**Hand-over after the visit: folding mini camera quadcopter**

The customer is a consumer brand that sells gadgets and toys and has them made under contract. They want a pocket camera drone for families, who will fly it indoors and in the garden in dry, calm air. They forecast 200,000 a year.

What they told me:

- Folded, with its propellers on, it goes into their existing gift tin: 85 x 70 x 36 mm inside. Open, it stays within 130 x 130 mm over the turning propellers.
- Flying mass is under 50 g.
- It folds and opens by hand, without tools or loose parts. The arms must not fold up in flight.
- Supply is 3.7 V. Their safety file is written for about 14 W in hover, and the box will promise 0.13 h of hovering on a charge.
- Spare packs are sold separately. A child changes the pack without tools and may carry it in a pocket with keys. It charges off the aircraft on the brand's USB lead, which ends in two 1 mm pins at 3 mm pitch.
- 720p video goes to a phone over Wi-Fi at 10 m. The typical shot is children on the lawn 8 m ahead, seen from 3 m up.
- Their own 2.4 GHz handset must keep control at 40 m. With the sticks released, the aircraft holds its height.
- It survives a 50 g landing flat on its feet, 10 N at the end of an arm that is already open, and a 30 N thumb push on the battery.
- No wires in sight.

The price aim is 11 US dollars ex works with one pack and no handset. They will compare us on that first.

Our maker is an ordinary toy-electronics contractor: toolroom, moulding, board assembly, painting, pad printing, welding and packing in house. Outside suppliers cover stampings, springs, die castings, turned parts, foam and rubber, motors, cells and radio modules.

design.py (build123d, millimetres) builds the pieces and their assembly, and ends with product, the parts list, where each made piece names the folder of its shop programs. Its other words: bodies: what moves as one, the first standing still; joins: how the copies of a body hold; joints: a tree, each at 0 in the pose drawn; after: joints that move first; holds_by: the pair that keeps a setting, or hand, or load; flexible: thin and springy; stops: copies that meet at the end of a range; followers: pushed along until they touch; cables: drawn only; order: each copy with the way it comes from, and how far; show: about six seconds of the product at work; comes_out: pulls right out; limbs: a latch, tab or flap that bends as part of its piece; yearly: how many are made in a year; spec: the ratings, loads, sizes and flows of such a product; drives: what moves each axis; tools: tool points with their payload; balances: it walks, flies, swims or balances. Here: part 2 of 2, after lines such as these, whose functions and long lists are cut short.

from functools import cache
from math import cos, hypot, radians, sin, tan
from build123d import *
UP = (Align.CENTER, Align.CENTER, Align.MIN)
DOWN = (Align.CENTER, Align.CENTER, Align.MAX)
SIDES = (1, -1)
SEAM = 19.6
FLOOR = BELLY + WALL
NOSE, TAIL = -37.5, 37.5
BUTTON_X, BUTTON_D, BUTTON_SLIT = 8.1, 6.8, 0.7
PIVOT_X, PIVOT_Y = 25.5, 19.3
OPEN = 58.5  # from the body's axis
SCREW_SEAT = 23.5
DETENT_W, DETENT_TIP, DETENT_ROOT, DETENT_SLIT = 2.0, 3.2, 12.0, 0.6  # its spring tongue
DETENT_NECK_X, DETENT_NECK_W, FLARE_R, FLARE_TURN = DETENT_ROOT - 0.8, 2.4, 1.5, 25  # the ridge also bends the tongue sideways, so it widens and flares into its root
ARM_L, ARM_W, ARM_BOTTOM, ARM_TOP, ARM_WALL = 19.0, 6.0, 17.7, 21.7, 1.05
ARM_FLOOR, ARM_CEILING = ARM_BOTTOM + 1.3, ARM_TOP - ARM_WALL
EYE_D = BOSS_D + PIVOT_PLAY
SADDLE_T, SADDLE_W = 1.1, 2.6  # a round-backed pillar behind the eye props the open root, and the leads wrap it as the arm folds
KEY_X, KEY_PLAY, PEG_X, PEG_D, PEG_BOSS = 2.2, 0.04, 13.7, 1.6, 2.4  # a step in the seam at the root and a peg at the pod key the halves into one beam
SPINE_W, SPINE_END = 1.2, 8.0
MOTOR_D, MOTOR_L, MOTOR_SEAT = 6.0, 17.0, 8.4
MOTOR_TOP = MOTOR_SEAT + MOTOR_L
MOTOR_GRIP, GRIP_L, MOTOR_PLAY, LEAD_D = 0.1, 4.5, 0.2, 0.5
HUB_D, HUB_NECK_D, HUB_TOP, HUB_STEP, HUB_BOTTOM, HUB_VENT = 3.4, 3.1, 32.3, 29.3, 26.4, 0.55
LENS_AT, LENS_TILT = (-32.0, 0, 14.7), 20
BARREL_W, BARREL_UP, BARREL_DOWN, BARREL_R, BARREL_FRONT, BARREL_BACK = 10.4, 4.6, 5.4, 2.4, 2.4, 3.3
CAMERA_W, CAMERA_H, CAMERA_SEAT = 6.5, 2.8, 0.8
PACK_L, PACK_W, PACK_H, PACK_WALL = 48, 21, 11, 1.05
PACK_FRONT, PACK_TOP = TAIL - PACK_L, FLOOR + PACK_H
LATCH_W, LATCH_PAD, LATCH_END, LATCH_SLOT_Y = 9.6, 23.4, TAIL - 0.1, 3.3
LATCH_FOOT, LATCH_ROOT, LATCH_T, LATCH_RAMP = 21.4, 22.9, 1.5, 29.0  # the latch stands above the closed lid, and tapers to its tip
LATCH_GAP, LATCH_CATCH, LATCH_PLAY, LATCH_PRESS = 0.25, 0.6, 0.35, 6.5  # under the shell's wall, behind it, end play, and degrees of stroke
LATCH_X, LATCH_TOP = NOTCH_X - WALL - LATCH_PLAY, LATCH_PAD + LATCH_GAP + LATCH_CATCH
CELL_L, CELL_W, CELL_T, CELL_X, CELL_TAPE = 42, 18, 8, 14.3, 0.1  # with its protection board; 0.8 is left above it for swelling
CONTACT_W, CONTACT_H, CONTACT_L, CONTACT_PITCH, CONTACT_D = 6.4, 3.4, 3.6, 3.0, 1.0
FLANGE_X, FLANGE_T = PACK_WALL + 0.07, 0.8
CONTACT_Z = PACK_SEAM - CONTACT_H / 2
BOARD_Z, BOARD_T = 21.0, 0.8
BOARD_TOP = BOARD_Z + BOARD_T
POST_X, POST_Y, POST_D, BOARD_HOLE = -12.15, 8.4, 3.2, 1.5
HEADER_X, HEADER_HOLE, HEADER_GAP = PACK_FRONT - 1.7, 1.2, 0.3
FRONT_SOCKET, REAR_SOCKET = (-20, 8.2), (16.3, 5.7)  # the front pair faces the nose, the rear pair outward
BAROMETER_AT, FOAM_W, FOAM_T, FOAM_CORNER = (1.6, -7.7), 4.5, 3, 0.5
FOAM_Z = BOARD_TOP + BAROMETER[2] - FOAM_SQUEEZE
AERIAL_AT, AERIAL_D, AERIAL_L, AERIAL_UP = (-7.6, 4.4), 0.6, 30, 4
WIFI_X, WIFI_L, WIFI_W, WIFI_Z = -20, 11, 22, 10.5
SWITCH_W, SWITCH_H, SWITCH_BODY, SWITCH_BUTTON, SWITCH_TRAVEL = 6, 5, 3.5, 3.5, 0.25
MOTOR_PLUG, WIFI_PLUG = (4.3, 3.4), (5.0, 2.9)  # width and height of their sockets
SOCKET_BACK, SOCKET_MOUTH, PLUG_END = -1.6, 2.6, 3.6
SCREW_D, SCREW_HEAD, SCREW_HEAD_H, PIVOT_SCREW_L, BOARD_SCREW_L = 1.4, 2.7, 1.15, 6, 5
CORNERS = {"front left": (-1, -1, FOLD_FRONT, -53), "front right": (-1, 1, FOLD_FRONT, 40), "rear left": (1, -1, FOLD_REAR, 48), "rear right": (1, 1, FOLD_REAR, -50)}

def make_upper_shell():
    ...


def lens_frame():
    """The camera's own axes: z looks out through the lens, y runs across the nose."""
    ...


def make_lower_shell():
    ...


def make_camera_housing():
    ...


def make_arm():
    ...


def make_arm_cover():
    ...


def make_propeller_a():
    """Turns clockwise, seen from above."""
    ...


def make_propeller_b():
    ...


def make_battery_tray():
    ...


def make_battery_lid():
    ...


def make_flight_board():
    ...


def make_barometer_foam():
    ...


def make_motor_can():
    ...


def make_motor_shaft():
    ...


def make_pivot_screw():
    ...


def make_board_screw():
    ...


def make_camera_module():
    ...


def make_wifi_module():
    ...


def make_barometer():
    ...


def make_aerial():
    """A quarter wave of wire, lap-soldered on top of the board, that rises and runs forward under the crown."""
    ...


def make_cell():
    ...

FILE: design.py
def make_battery_socket():
    """Two 1 mm contacts at 3 mm pitch; the origin is the middle of its mating face."""
    with BuildPart() as socket:
        Box(CONTACT_L, CONTACT_W, CONTACT_H, align=(Align.MIN, Align.CENTER, Align.CENTER))
        with Locations((FLANGE_X, 0)):
            Box(FLANGE_T, CONTACT_W + 2, CONTACT_H, align=(Align.MIN, Align.CENTER, Align.CENTER))
        with Locations(*[(CONTACT_L - 1.5, s * CONTACT_PITCH / 2, -CONTACT_H / 2) for s in SIDES]):
            Box(1, 0.4, 1.2, align=DOWN)  # solder tags
        with Locations(*[Location((0, s * CONTACT_PITCH / 2, 0), (0, -90, 0)) for s in SIDES]):
            CounterSinkHole(CONTACT_D / 2, CONTACT_D / 2 + 0.3, CONTACT_L - 0.6, 90)
    return socket.part


def make_battery_header():
    """The socket's mate, which hangs under the board; the origin is on the board's underside, between its legs."""
    drop, face = BOARD_Z - CONTACT_Z, PACK_FRONT - HEADER_GAP - HEADER_X
    with BuildPart() as header:
        Box(2 * face, CONTACT_W, drop + CONTACT_H / 2, align=DOWN)
        with Locations(*[(0, s * CONTACT_PITCH / 2) for s in SIDES]):
            Cylinder(CONTACT_D / 2, BOARD_T + 0.6, align=UP)
        with Locations(*[Location((face, s * CONTACT_PITCH / 2, -drop), (0, 90, 0)) for s in SIDES]):
            Cylinder(CONTACT_D / 2, CONTACT_L - 1 + HEADER_GAP, align=UP)
        chamfer(header.edges().group_by(Axis.X)[-1], 0.3)
    return header.part


def plug_nose(width, height, grip):
    """What of a plug lies in its socket: a block with a key rib along one side of its top."""
    with BuildPart() as nose:
        with Locations((SOCKET_BACK + 1, 0, height / 2 - 0.1)):
            Box(SOCKET_MOUTH - SOCKET_BACK - 1, width - 1.1 + grip, height - 1.3 + grip, align=(Align.MIN, Align.CENTER, Align.CENTER))
        with Locations((SOCKET_BACK + 1, 0.8, height - 0.8)):
            Box(SOCKET_MOUTH - SOCKET_BACK - 1, 0.6, 0.35, align=(Align.MIN, Align.CENTER, Align.MIN))
    return nose.part


def board_socket(width, height, tabs):
    with BuildPart() as socket:
        with Locations((SOCKET_BACK, 0)):
            Box(SOCKET_MOUTH - SOCKET_BACK, width, height, align=(Align.MIN, Align.CENTER, Align.MIN))
            Box(1.2, width - 2.6, 0.25, align=(Align.MAX, Align.CENTER, Align.MIN))  # solder tails
        with Locations((0.8, 0)):
            Box(2.2, tabs, 0.25, align=UP)  # fixing tabs
        add(plug_nose(width, height, 0), mode=Mode.SUBTRACT)
    return socket.part


def wire_plug(width, height):
    with BuildPart() as plug:
        add(plug_nose(width, height, 0.02))
        with Locations((SOCKET_MOUTH, 0, height / 2)):
            Box(PLUG_END - SOCKET_MOUTH, width, height - 0.6, align=(Align.MIN, Align.CENTER, Align.CENTER))
    return plug.part


def make_motor_socket():
    return board_socket(*MOTOR_PLUG, 7.65)  # Molex 53261-0271


def make_motor_plug():
    return wire_plug(*MOTOR_PLUG)


def make_wifi_socket():
    return board_socket(*WIFI_PLUG, WIFI_PLUG[0])  # JST SM03B-SRSS-TB


def make_wifi_plug():
    return wire_plug(*WIFI_PLUG)


def make_switch_body():
    with BuildPart() as body:
        Box(SWITCH_W, SWITCH_W, SWITCH_BODY, align=UP)
        with GridLocations(0, 4.5, 1, 2):
            Box(9, 0.7, 0.3, align=UP)
        with Locations((0, 0, SWITCH_BODY)):
            Hole(SWITCH_BUTTON / 2 + 0.1, 1.3)
    return body.part


def make_switch_button():
    with BuildPart() as button:
        with Locations((0, 0, SWITCH_H)):
            Cylinder(SWITCH_BUTTON / 2, SWITCH_H - SWITCH_BODY + 0.8, align=DOWN)
        chamfer(button.faces().sort_by(Axis.Z)[-1].edges(), 0.15)
    return button.part


# ---------------------------------------------------------------- places

def arm_place(corner, fold=0):
    sx, sy = CORNERS[corner][:2]
    return Location((sx * PIVOT_X, sy * PIVOT_Y, 0), sy * (90 - sx * (90 - OPEN - fold)))


def motor_place(corner):
    return arm_place(corner) * Pos(ARM_L, 0, MOTOR_TOP)


def rotor_place(corner):
    return Location((arm_place(corner) * Pos(ARM_L, 0)).position, CORNERS[corner][3])


def socket_place(corner):
    sx, sy = CORNERS[corner][:2]
    x, y = REAR_SOCKET if sx > 0 else FRONT_SOCKET
    return Location((x, sy * y, BOARD_TOP), 90 * sy if sx > 0 else 180)


CLOCKWISE, COUNTER = ("front left", "rear right"), ("front right", "rear left")
WIFI_SOCKET_PLACE = Location((FRONT_SOCKET[0], 0, BOARD_TOP), 180)
SWITCH_PLACE = Location((BUTTON_X, 0, BOARD_TOP), 90)

if __name__ == "__main__":
    arm, cover, can, shaft, screw = make_arm(), make_arm_cover(), make_motor_can(), make_motor_shaft(), make_pivot_screw()
    assembly = Compound(children=[
        Location() * make_lower_shell(),  # Lower shell-1
        Location() * make_upper_shell(),  # Upper shell-1
        *[arm_place(c) * Pos(0, 0, SCREW_SEAT) * screw for c in CORNERS],  # Pivot screw
        *[arm_place(c) * arm for c in CORNERS],  # Arm
        *[arm_place(c) * cover for c in CORNERS],  # Arm cover
        *[motor_place(c) * can for c in CLOCKWISE],  # Motor A can
        *[motor_place(c) * shaft for c in CLOCKWISE],  # Motor A shaft
        *[rotor_place(c) * make_propeller_a() for c in CLOCKWISE],  # Propeller A
        *[motor_place(c) * can for c in COUNTER],  # Motor B can
        *[motor_place(c) * shaft for c in COUNTER],  # Motor B shaft
        *[rotor_place(c) * make_propeller_b() for c in COUNTER],  # Propeller B
        lens_frame() * make_camera_housing(),  # Camera housing-1
        lens_frame() * Pos(0, 0, CAMERA_SEAT) * make_camera_module(),  # Camera module-1
        Pos(WIFI_X, 0, WIFI_Z) * make_wifi_module(),  # WiFi module-1
        Pos(0, 0, BOARD_Z) * make_flight_board(),  # Flight board-1
        *[Pos(POST_X, s * POST_Y, BOARD_TOP) * make_board_screw() for s in SIDES],  # Board screw
        Pos(*BAROMETER_AT, BOARD_TOP) * make_barometer(),  # Barometer-1
        Pos(*BAROMETER_AT, FOAM_Z) * make_barometer_foam(),  # Barometer foam-1
        Pos(*AERIAL_AT, BOARD_TOP) * make_aerial(),  # Aerial-1
        SWITCH_PLACE * make_switch_body(),  # Switch body-1
        SWITCH_PLACE * make_switch_button(),  # Switch button-1
        *[socket_place(c) * make_motor_socket() for c in CORNERS],  # Motor socket
        *[socket_place(c) * make_motor_plug() for c in CORNERS],  # Motor plug
        WIFI_SOCKET_PLACE * make_wifi_socket(),  # WiFi socket-1
        WIFI_SOCKET_PLACE * make_wifi_plug(),  # WiFi plug-1
        Pos(HEADER_X, 0, BOARD_Z) * make_battery_header(),  # Battery header-1
        Location() * make_battery_tray(),  # Battery tray-1
        Location() * make_battery_lid(),  # Battery lid-1
        Pos(CELL_X, 0, FLOOR + PACK_WALL + CELL_TAPE) * make_cell(),  # Cell-1
        Pos(PACK_FRONT, 0, CONTACT_Z) * make_battery_socket(),  # Battery socket-1
    ])


# ---------------------------------------------------------------- product

NUMBER = {corner: k + 1 for k, corner in enumerate(CORNERS)}
HAND = {corner: (hand, k + 1) for hand, corners in (("A", CLOCKWISE), ("B", COUNTER)) for k, corner in enumerate(corners)}


def rotor_copies(corner):
    """Can, shaft and propeller."""
    hand, k = HAND[corner]
    return f"Motor {hand} can-{k}", f"Motor {hand} shaft-{k}", f"Propeller {hand}-{k}"


def point(place, *xyz):
    return [round(v, 2) for v in (place * Pos(*xyz)).position]


def cable(d, finish, *stretches):
    """A lead through points, given body by body."""
    points = [(body, Vector(p)) for body, stretch in stretches for p in stretch]
    through = []
    for k, (body, p) in enumerate(points):
        way = (p - points[max(k - 1, 0)][1]) / max((p - points[max(k - 1, 0)][1]).length, 0.01) ** 2 + (points[min(k + 1, len(points) - 1)][1] - p) / max((points[min(k + 1, len(points) - 1)][1] - p).length, 0.01) ** 2
        through.append([body, [round(v, 2) for v in p], [round(v, 2) for v in way.normalized()]])
    return {"d": d, "finish": finish, "through": through}


def motor_lead(corner, side, colour):
    """From the brush cap up a corner of the pod, along the beam, past the outer side of the boss, and in a slack loop to the plug.
    Folding wraps 4 mm of it round the saddle, at a radius of 1.8; the loop gives that, in the nose or in the trough beside the battery."""
    sx, sy = CORNERS[corner][:2]
    outer, wrap = -sx * sy, (EYE_D + LEAD_D) / 2
    lift = -side * outer * LEAD_D * 0.52  # the two lie one above the other; the upper one crosses over in the beam
    well, low, level, plug_z = ARM_L - 3.15, MOTOR_SEAT - 0.85, SEAM + 0.45 + lift, MOTOR_PLUG[1] / 2
    in_pod = [(ARM_L + 1.3, 0.8, MOTOR_SEAT + 0.4), (ARM_L + 0.8, 0.85, low + 0.4), (ARM_L - 0.3, 0.95, low), (well + 1.5, 1.15, low), (well + 0.5, 1.3, low + 0.45), (well + 0.05, 1.35, low + 1.5),
              (well + 0.05, 1.35, low + 3), (well + 0.05, 1.4, SEAM - 2.4), (well + 0.05, 1.4, SEAM - 1.1), (well - 0.45, 1.45, SEAM - 0.05), (well - 1.5, 1.55, SEAM + 0.35 + lift / 2), (PEG_X - 1, 1.45, level)]
    in_beam = [(SPINE_END + 0.3, 1.25), (SPINE_END - 1, 1.3), (4, 1.3), (2.4, 1.2), (1.2, 1.42), (0, wrap + 0.04), (-SADDLE_T, wrap + 0.04)]
    in_arm = [*((x, side * y, z) for x, y, z in in_pod), *((x, outer * y, level) for x, y in in_beam)]
    if sx > 0:
        loop = [(26.2, 15.6, level - 0.15), (26.2, 14.2, level - 0.3), (26.3, 12.85 - lift * 0.7, 19.2 + lift * 0.7), (26.2 - lift * 0.7, 12.38 - lift * 0.7, 17.5), (25.6 - lift * 0.7, 12.36, 15.9 + lift * 0.7), (24.2, 12.36, 15.3 + lift),
                (22.8 + lift * 0.7, 12.4, 15.9 + lift * 0.7), (22.2 + lift, 12.4, 17.4), (22.2 + lift, 12.4, 20.7), (21.7 + lift * 0.7, 12.4, 22.1 + lift * 0.7), (20.3, 12.3, 22.65 + lift), (18, 11.8, 22.9 + lift)]
    else:
        loop = [(26.2, 15.6, level - 0.15), (26.5, 13.7, level - 0.1), (28.2, 11.9, 20.4 + lift), (30.6 - lift, 11.0 - lift / 2, 21.7 + lift), (30.4 - lift / 2, 9.0, 23.2 + lift), (27.8, 8.3, 23.5 + lift)]
    plug = [point(socket_place(corner), x, -0.625 * side, plug_z - drop) for x, drop in ((PLUG_END + 1.2, 0.1), (PLUG_END, 0))]
    return cable(LEAD_D, colour + " pvc", (corner + " arm", [point(arm_place(corner), *p) for p in in_arm]), ("body", [(sx * x, sy * y, z) for x, y, z in loop] + plug))


def wifi_lead(y, colour):
    x, z = FRONT_SOCKET[0] - PLUG_END, BOARD_TOP + WIFI_PLUG[1] / 2
    return cable(LEAD_D, colour + " pvc", ("body", [(x, y, z), (x - 1, y, z), (x - 3, y, z - 2.2), (x - 1.2, y - 3, 17), (WIFI_X, 1.6 * y - 8.5, 13.6), (WIFI_X + 0.5, 1.2 * y - 9, WIFI_Z + 0.8)]))


def cell_lead(side, colour):
    """From a corner of the protection board, along the front wall, to the socket's tag."""
    y, x = side * CONTACT_PITCH / 2, PACK_FRONT + CONTACT_L - 1.5
    return cable(1.2, colour + " silicone", ("battery", [(CELL_X - CELL_L / 2, side * 6.8, 13), (x + 0.4, side * 5.6, 13), (x, side * 3.6, 13.6), (x, y, CONTACT_Z - CONTACT_H / 2 - 1)]))


def arm_steps(corner):
    """The arm goes on its boss open; its leads are laid round the boss in plain sight, and only then is the cover clipped on."""
    k, (can, shaft, _) = NUMBER[corner], rotor_copies(corner)
    return [{"group": corner + " arm", "steps": [{"put": [f"Arm-{k}"]}, {"put": [can, shaft], "from": ABOVE, "travel": 14}]},
            {"put": [f"@{corner} arm"], "from": ABOVE, "travel": 25}, {"put": [f"Arm cover-{k}"], "from": ABOVE, "travel": 15}]


def parked(corners, turns, folded):
    """These corners folded or open, with the blades lying aslant of the body."""
    move = {}
    for c in corners:
        sx, sy, fold, angle = CORNERS[c]
        move[c + " fold"] = fold * folded
        move[c + " rotor"] = 360 * turns + (sx * sy * (angle - PARK * sy)) % 180 + fold * folded
    return move


ABOVE, PARK, DETENT_LIFT = [0, 0, 1], 27, 3.8
BLACK = "#33353f plastic"
MOTOR = "coreless motor 6 x 17, shaft 0.8, 3.7 V, 50000 rpm unloaded, 1.4 A, "
SWITCH = "tactile switch 6 x 6 x 5, surface mount, 1.6 N"
FRONT, REAR = list(CORNERS)[:2], list(CORNERS)[2:]
ON_BOARD = ["Barometer-1", "Aerial-1", "Switch body-1", "WiFi socket-1", *(f"Motor socket-{k}" for k in NUMBER.values())]

product = {
    "name": "Folding mini camera quadcopter",
    "yearly": 200000,
    "pieces": {
        **{name: {"folder": name.lower().replace(" ", "_"), "material": "ABS", "finish": BLACK} for name in ("Lower shell", "Upper shell", "Arm", "Arm cover", "Camera housing", "Battery tray", "Battery lid")},
        **{f"Propeller {hand}": {"folder": f"propeller_{hand.lower()}", "material": "PA6", "finish": "#434652 plastic"} for hand in "AB"},
        "Flight board": {"folder": "flight_board", "material": "FR4", "finish": "green plastic"},
        "Barometer foam": {"folder": "barometer_foam", "material": "foam", "finish": "black foam"},
        **{f"Motor {hand} {part}": {"bought": MOTOR + way, "material": material, "finish": finish, "grams": grams}
           for hand, way in (("A", "clockwise"), ("B", "counter-clockwise")) for part, material, finish, grams in (("can", "steel, nickel plated", "nickel", 2.1), ("shaft", "stainless steel", "steel", 0.1))},
        "Pivot screw": {"bought": f"TAPPING {SCREW_D}x{PIVOT_SCREW_L}", "finish": "nickel"},
        "Board screw": {"bought": f"TAPPING {SCREW_D}x{BOARD_SCREW_L}", "finish": "nickel"},
        "Camera module": {"bought": "720p camera module 6.5 x 6.5 with lens and ribbon, 2.8 V 0.15 W", "material": "plastic, glass", "finish": "black plastic", "grams": 0.3},
        "WiFi module": {"bought": "Wi-Fi video module 11 x 22 with wire aerial, 3.7 V 0.6 W", "material": "circuit board, steel shield", "finish": "blue plastic", "grams": 1.6},
        "Barometer": {"bought": "pressure sensor BMP280, 3 V", "material": "steel lid on laminate", "finish": "nickel", "grams": 0.01},
        "Aerial": {"bought": "aerial wire 2.4 GHz, 0.6 x 30, insulated", "material": "copper wire in pvc", "finish": "white plastic", "grams": 0.03, "flexible": True},
        "Cell": {"bought": "lithium polymer pouch cell 801840, 3.7 V, 500 mAh, 20 C, 8 x 18 x 42 with its 8 A protection board, proof against a reversed charger, and thermistor", "material": "foil pouch, lithium polymer", "finish": "silver foil", "grams": 10.5},
        "Battery socket": {"bought": "battery connector socket, 2 poles, 3 mm pitch, 9 A", "material": "nylon, plated brass", "finish": "black plastic", "grams": 0.2},
        "Battery header": {"bought": "battery connector header, right angle, 2 poles, 3 mm pitch, 9 A", "material": "nylon, plated brass", "finish": "black plastic", "grams": 0.25},
        "Motor socket": {"bought": "PicoBlade socket, 2 poles, 1.25 mm, side entry, 1.5 A", "material": "nylon, tinned bronze", "finish": "white plastic", "grams": 0.07},
        "Motor plug": {"bought": "PicoBlade plug, 2 poles, 1.25 mm, 30 AWG, 1.5 A", "material": "nylon, tinned bronze", "finish": "white plastic", "grams": 0.04},
        "WiFi socket": {"bought": "JST SH socket, 3 poles, 1 mm, side entry, 1 A", "material": "nylon, tinned bronze", "finish": "white plastic", "grams": 0.07},
        "WiFi plug": {"bought": "JST SH plug, 3 poles, 1 mm, 1 A", "material": "nylon, tinned bronze", "finish": "white plastic", "grams": 0.04},
        "Switch body": {"bought": SWITCH, "material": "pa6", "finish": "black plastic", "grams": 0.25},
        "Switch button": {"bought": SWITCH, "material": "pom", "finish": "grey plastic", "grams": 0.034},
    },
    "bodies": {
        "body": ["Lower shell-1"],
        **{c + " arm": [f"Arm-{k}", f"Arm cover-{k}", rotor_copies(c)[0]] for c, k in NUMBER.items()},
        **{c + " rotor": list(rotor_copies(c)[1:]) for c in CORNERS},
        "battery": ["Battery tray-1", "Battery lid-1", "Cell-1", "Battery socket-1"],
        "switch": ["Switch button-1"],
    },
    "joins": [
        *([f"Arm cover-{k}", f"Arm-{k}", "snap"] for k in NUMBER.values()),
        *([rotor_copies(c)[0], f"Arm-{k}", "press"] for c, k in NUMBER.items()),
        *([*rotor_copies(c)[:0:-1], "press"] for c in CORNERS),
        *([copy, "Flight board-1", "solder"] for copy in (*ON_BOARD, "Battery header-1")),
        # the plugs hold by their own friction locks, and pull out by hand
        *([f"Motor plug-{k}", f"Motor socket-{k}", "press"] for k in NUMBER.values()),
        ["WiFi plug-1", "WiFi socket-1", "press"],
        ["Barometer foam-1", "Upper shell-1", "glue"],  # its bare face lies on the sensor's port
        ["Camera module-1", "Camera housing-1", "glue"],
        ["WiFi module-1", "Lower shell-1", "glue"],  # double-sided tape
        ["Cell-1", "Battery tray-1", "glue"],  # double-sided tape
        ["Battery lid-1", "Battery tray-1", "weld"],  # ultrasonic
    ],
    "joints": [
        *({"name": c + " fold", "type": "hinge", "on": "body", "moves": c + " arm", "at": point(arm_place(c), 0, 0, SEAM), "axis": [0, 0, sx * sy], "range": [0, fold], "holds_by": [c + " detent", "Lower shell-1"]}
          for c, (sx, sy, fold, _) in CORNERS.items()),
        *({"name": c + " rotor", "type": "hinge", "on": c + " arm", "moves": c + " rotor", "at": point(motor_place(c), 0, 0, 0), "axis": [0, 0, -sx * sy]} for c, (sx, sy, *_) in CORNERS.items()),
        {"name": "battery slide", "type": "slide", "on": "body", "moves": "battery", "at": [TAIL, 0, FLOOR + PACK_H / 2], "axis": [1, 0, 0], "range": [0, PACK_L], "comes_out": True,
         "after": {"latch": LATCH_PRESS}, "holds_by": ["latch", "Upper shell-1"]},
        {"name": "switch", "type": "slide", "on": "body", "moves": "switch", "at": [BUTTON_X, 0, BOARD_TOP + SWITCH_H], "axis": [0, 0, -1], "range": [0, SWITCH_TRAVEL]},
    ],
    "limbs": [
        {"name": "latch", "of": "Battery lid-1", "box": [[LATCH_ROOT + 0.1, -LATCH_W / 2 - 0.3, PACK_TOP + 0.6], [TAIL + 1, LATCH_W / 2 + 0.3, LATCH_TOP + 1]], "at": [LATCH_ROOT, 0, LATCH_PAD - LATCH_T / 2], "axis": [0, 1, 0], "range": [0, LATCH_PRESS]},
        *({"name": c + " detent", "of": f"Arm-{k}", "box": [[DETENT_TIP - 0.3, -DETENT_NECK_W / 2 - 0.3, ARM_BOTTOM - 1], [DETENT_ROOT - 0.3, DETENT_NECK_W / 2 + 0.3, ARM_FLOOR + 0.2]],
           "at": point(arm_place(c), DETENT_ROOT, 0, (ARM_BOTTOM + ARM_FLOOR) / 2), "axis": list(arm_place(c).y_axis.direction), "range": [0, DETENT_LIFT]} for c, k in NUMBER.items()),
    ],
    # Each detent presses with 0.45 N when its arm is open and 1.3 N as it folds, and holds 10 to 13 mN m against the motor's 0.95.
    "followers": [
        *({"joint": c + " detent", "between": [c + " detent", "Lower shell-1"], "toward": -1} for c, k in NUMBER.items()),
    ],
    "stops": [
        *({"joint": c + " fold", "at": at, "between": [f"Arm-{k}", "Lower shell-1"]} for c, k in NUMBER.items() for at in (0, CORNERS[c][2])),
        {"joint": "battery slide", "at": 0, "between": ["Battery tray-1", "Lower shell-1"]},
    ],
    # Direct drive, by estimate: at 1.4 A a motor gives 0.95 mN m at 36000 rpm and its propeller lifts 16 g; hover takes 11 g, 30000 rpm and 0.9 A.
    # The peak takes 4.4 A: it is a surge of at most 0.1 s, in one motor at a time, which warms its leads by about 4 K.
    "drives": [{"joint": c + " rotor", "by": list(rotor_copies(c)[:2]), "rated": 0.00095, "peak": 0.003, "speed": 216000, "brake": False} for c in CORNERS],
    "tools": [{"on": "Camera housing-1", "at": point(lens_frame(), 0, 0, BARREL_FRONT), "payload_kg": 0}],
    "balances": True,
    # Rails: VBAT, 3.7 V from the cell through the battery socket and header J1, 3.8 A in hover and 5.8 A flat out; 3.0 V from regulator U5, 40 mA.
    # Motors: front left Q1 and J2, front right Q2 and J3, rear left Q3 and J4, rear right Q4 and J5; each a 5 A transistor, a 1.5 A plug and two leads, for 1.4 A.
    # The controller reads a 20 milliohm shunt under each transistor (R17 to R20). By the pulse width it holds each motor to 1.5 A after 0.1 s, and the sum
    # always under 7 A, short of the pack's 8 A trip; a motor that stays at its limit with little pulse width is blocked, and all four are switched off.
    # One-shot U6, restarted by the control loop every 10 ms, holds Q6 on through Q7; Q6 (p-channel, 10 A, 10 milliohm) feeds the plus of J2 to J5.
    # Without a restart it opens after 0.1 s. U6, Q6 and Q7 lie under the board's front end.
    # The pack's own board opens at 2.5 V, and stays open against a reversed 5 V charging lead.
    # Pin 1 of every motor socket is plus. All motor leads are black; a red dot on the plug marks the clockwise motors.
    # Wi-Fi module: VBAT through switch Q5, ground and its command line from J6, 0.2 A; the camera hangs on its flat ribbon, of which only the thickness is given
    # On the board at 3.0 V: controller U1, gyro and accelerometer U2, barometer U3, receiver U4 with its wire aerial.
    # Lights D5 to D8 shine out of the arms' windows, green ahead and red astern; they blink for binding and for a low cell.
    # Button SW1 wakes the controller, or sends it to sleep with all seven transistors off. There are no brakes or encoders.
    "cables": [
        *(motor_lead(c, side, "black") for c in CORNERS for side in SIDES),
        *(wifi_lead(y, colour) for y, colour in ((1, "red"), (0, "black"), (-1, "yellow"))),
        *(cell_lead(side, colour) for side, colour in zip(SIDES, ("red", "black"))),
        cable(0.3, "orange plastic", ("body", [point(lens_frame(), 0, 0, CAMERA_SEAT - CAMERA_H), point(lens_frame(), 0, 0, -BARREL_BACK - 0.5), (WIFI_X - WIFI_L / 2 - 1, 0, 14), (WIFI_X - WIFI_L / 2 + 1.2, 0, WIFI_Z + 1.8)])),
    ],
    "order": [
        {"put": ["Lower shell-1"]},
        {"put": ["WiFi module-1"], "from": ABOVE, "travel": 15},
        {"group": "camera", "steps": [{"put": ["Camera housing-1"]}, {"put": ["Camera module-1"], "from": [cos(radians(LENS_TILT)), 0, sin(radians(LENS_TILT))], "travel": 8}]},
        {"put": ["@camera"], "from": ABOVE, "travel": 16},
        *(step for c in CORNERS for step in arm_steps(c)),
        {"group": "board", "steps": [{"put": ["Flight board-1"]}, {"put": [*ON_BOARD, "Switch button-1"], "from": ABOVE, "travel": 6}, {"put": ["Battery header-1"], "from": [0, 0, -1], "travel": 6}]},
        {"put": ["@board"], "from": ABOVE, "travel": 15},
        {"put": ["Board screw-1", "Board screw-2"], "from": ABOVE, "travel": 10},
        {"put": [*(f"Motor plug-{NUMBER[c]}" for c in FRONT), "WiFi plug-1"], "path": [[-4, 0, 0], [0, 0, 12]]},
        *({"put": [f"Motor plug-{NUMBER[c]}"], "path": [[0, 4 * CORNERS[c][1], 0], [0, 0, 12]]} for c in REAR),
        {"group": "top", "steps": [{"put": ["Upper shell-1"]}, {"put": ["Barometer foam-1"], "from": [0, 0, -1], "travel": 8}]},
        {"put": ["@top"], "from": ABOVE, "travel": 20},
        {"put": [f"Pivot screw-{k}" for k in NUMBER.values()], "from": ABOVE, "travel": 12},
        {"put": [rotor_copies(c)[2] for c in CORNERS], "from": ABOVE, "travel": 8},
        {"group": "battery", "steps": [{"put": ["Battery tray-1"]}, {"put": ["Cell-1"], "from": ABOVE, "travel": 12}, {"put": ["Battery socket-1"], "from": ABOVE, "travel": 8}, {"put": ["Battery lid-1"], "from": ABOVE, "travel": 6}]},
        {"put": ["@battery"], "from": [1, 0, 0], "travel": PACK_L + 2},
    ],
    "show": [
        {"move": {"switch": SWITCH_TRAVEL}, "seconds": 0.2},
        {"move": {"switch": 0}, "light": True, "seconds": 0.2},
        {"move": {c + " rotor": 6 * 360 for c in CORNERS}, "seconds": 2, "steady": True},
        {"move": parked(CORNERS, 7, 0), "seconds": 0.6},
        {"move": parked(REAR, 7, 1), "seconds": 0.8},
        {"move": parked(FRONT, 7, 1), "seconds": 0.8},
        {"move": parked(FRONT, 7, 0), "seconds": 0.8},
        {"move": parked(REAR, 7, 0), "seconds": 0.8},
    ],
    "spec": {
        "size": [None, None, HUB_TOP],
        "grams": 44,
        "volts": 3.7,
        "watts": 14,
        "run_hours": 0.13,
        "loads": [  # estimates: a landing of 50 g on four feet, a finger that opens an arm against its stop, and a thumb on the battery
            {"on": "Arm-1", "newtons": 5.5, "way": ABOVE, "at": point(arm_place(FRONT[0]), ARM_L, 0, 0)},
            {"joint": FRONT[0] + " fold", "newtons": 10},
            {"on": "Battery tray-1", "newtons": 30, "way": [-1, 0, 0], "at": [TAIL, 0, FLOOR + PACK_H / 2]},
        ],
    },
}
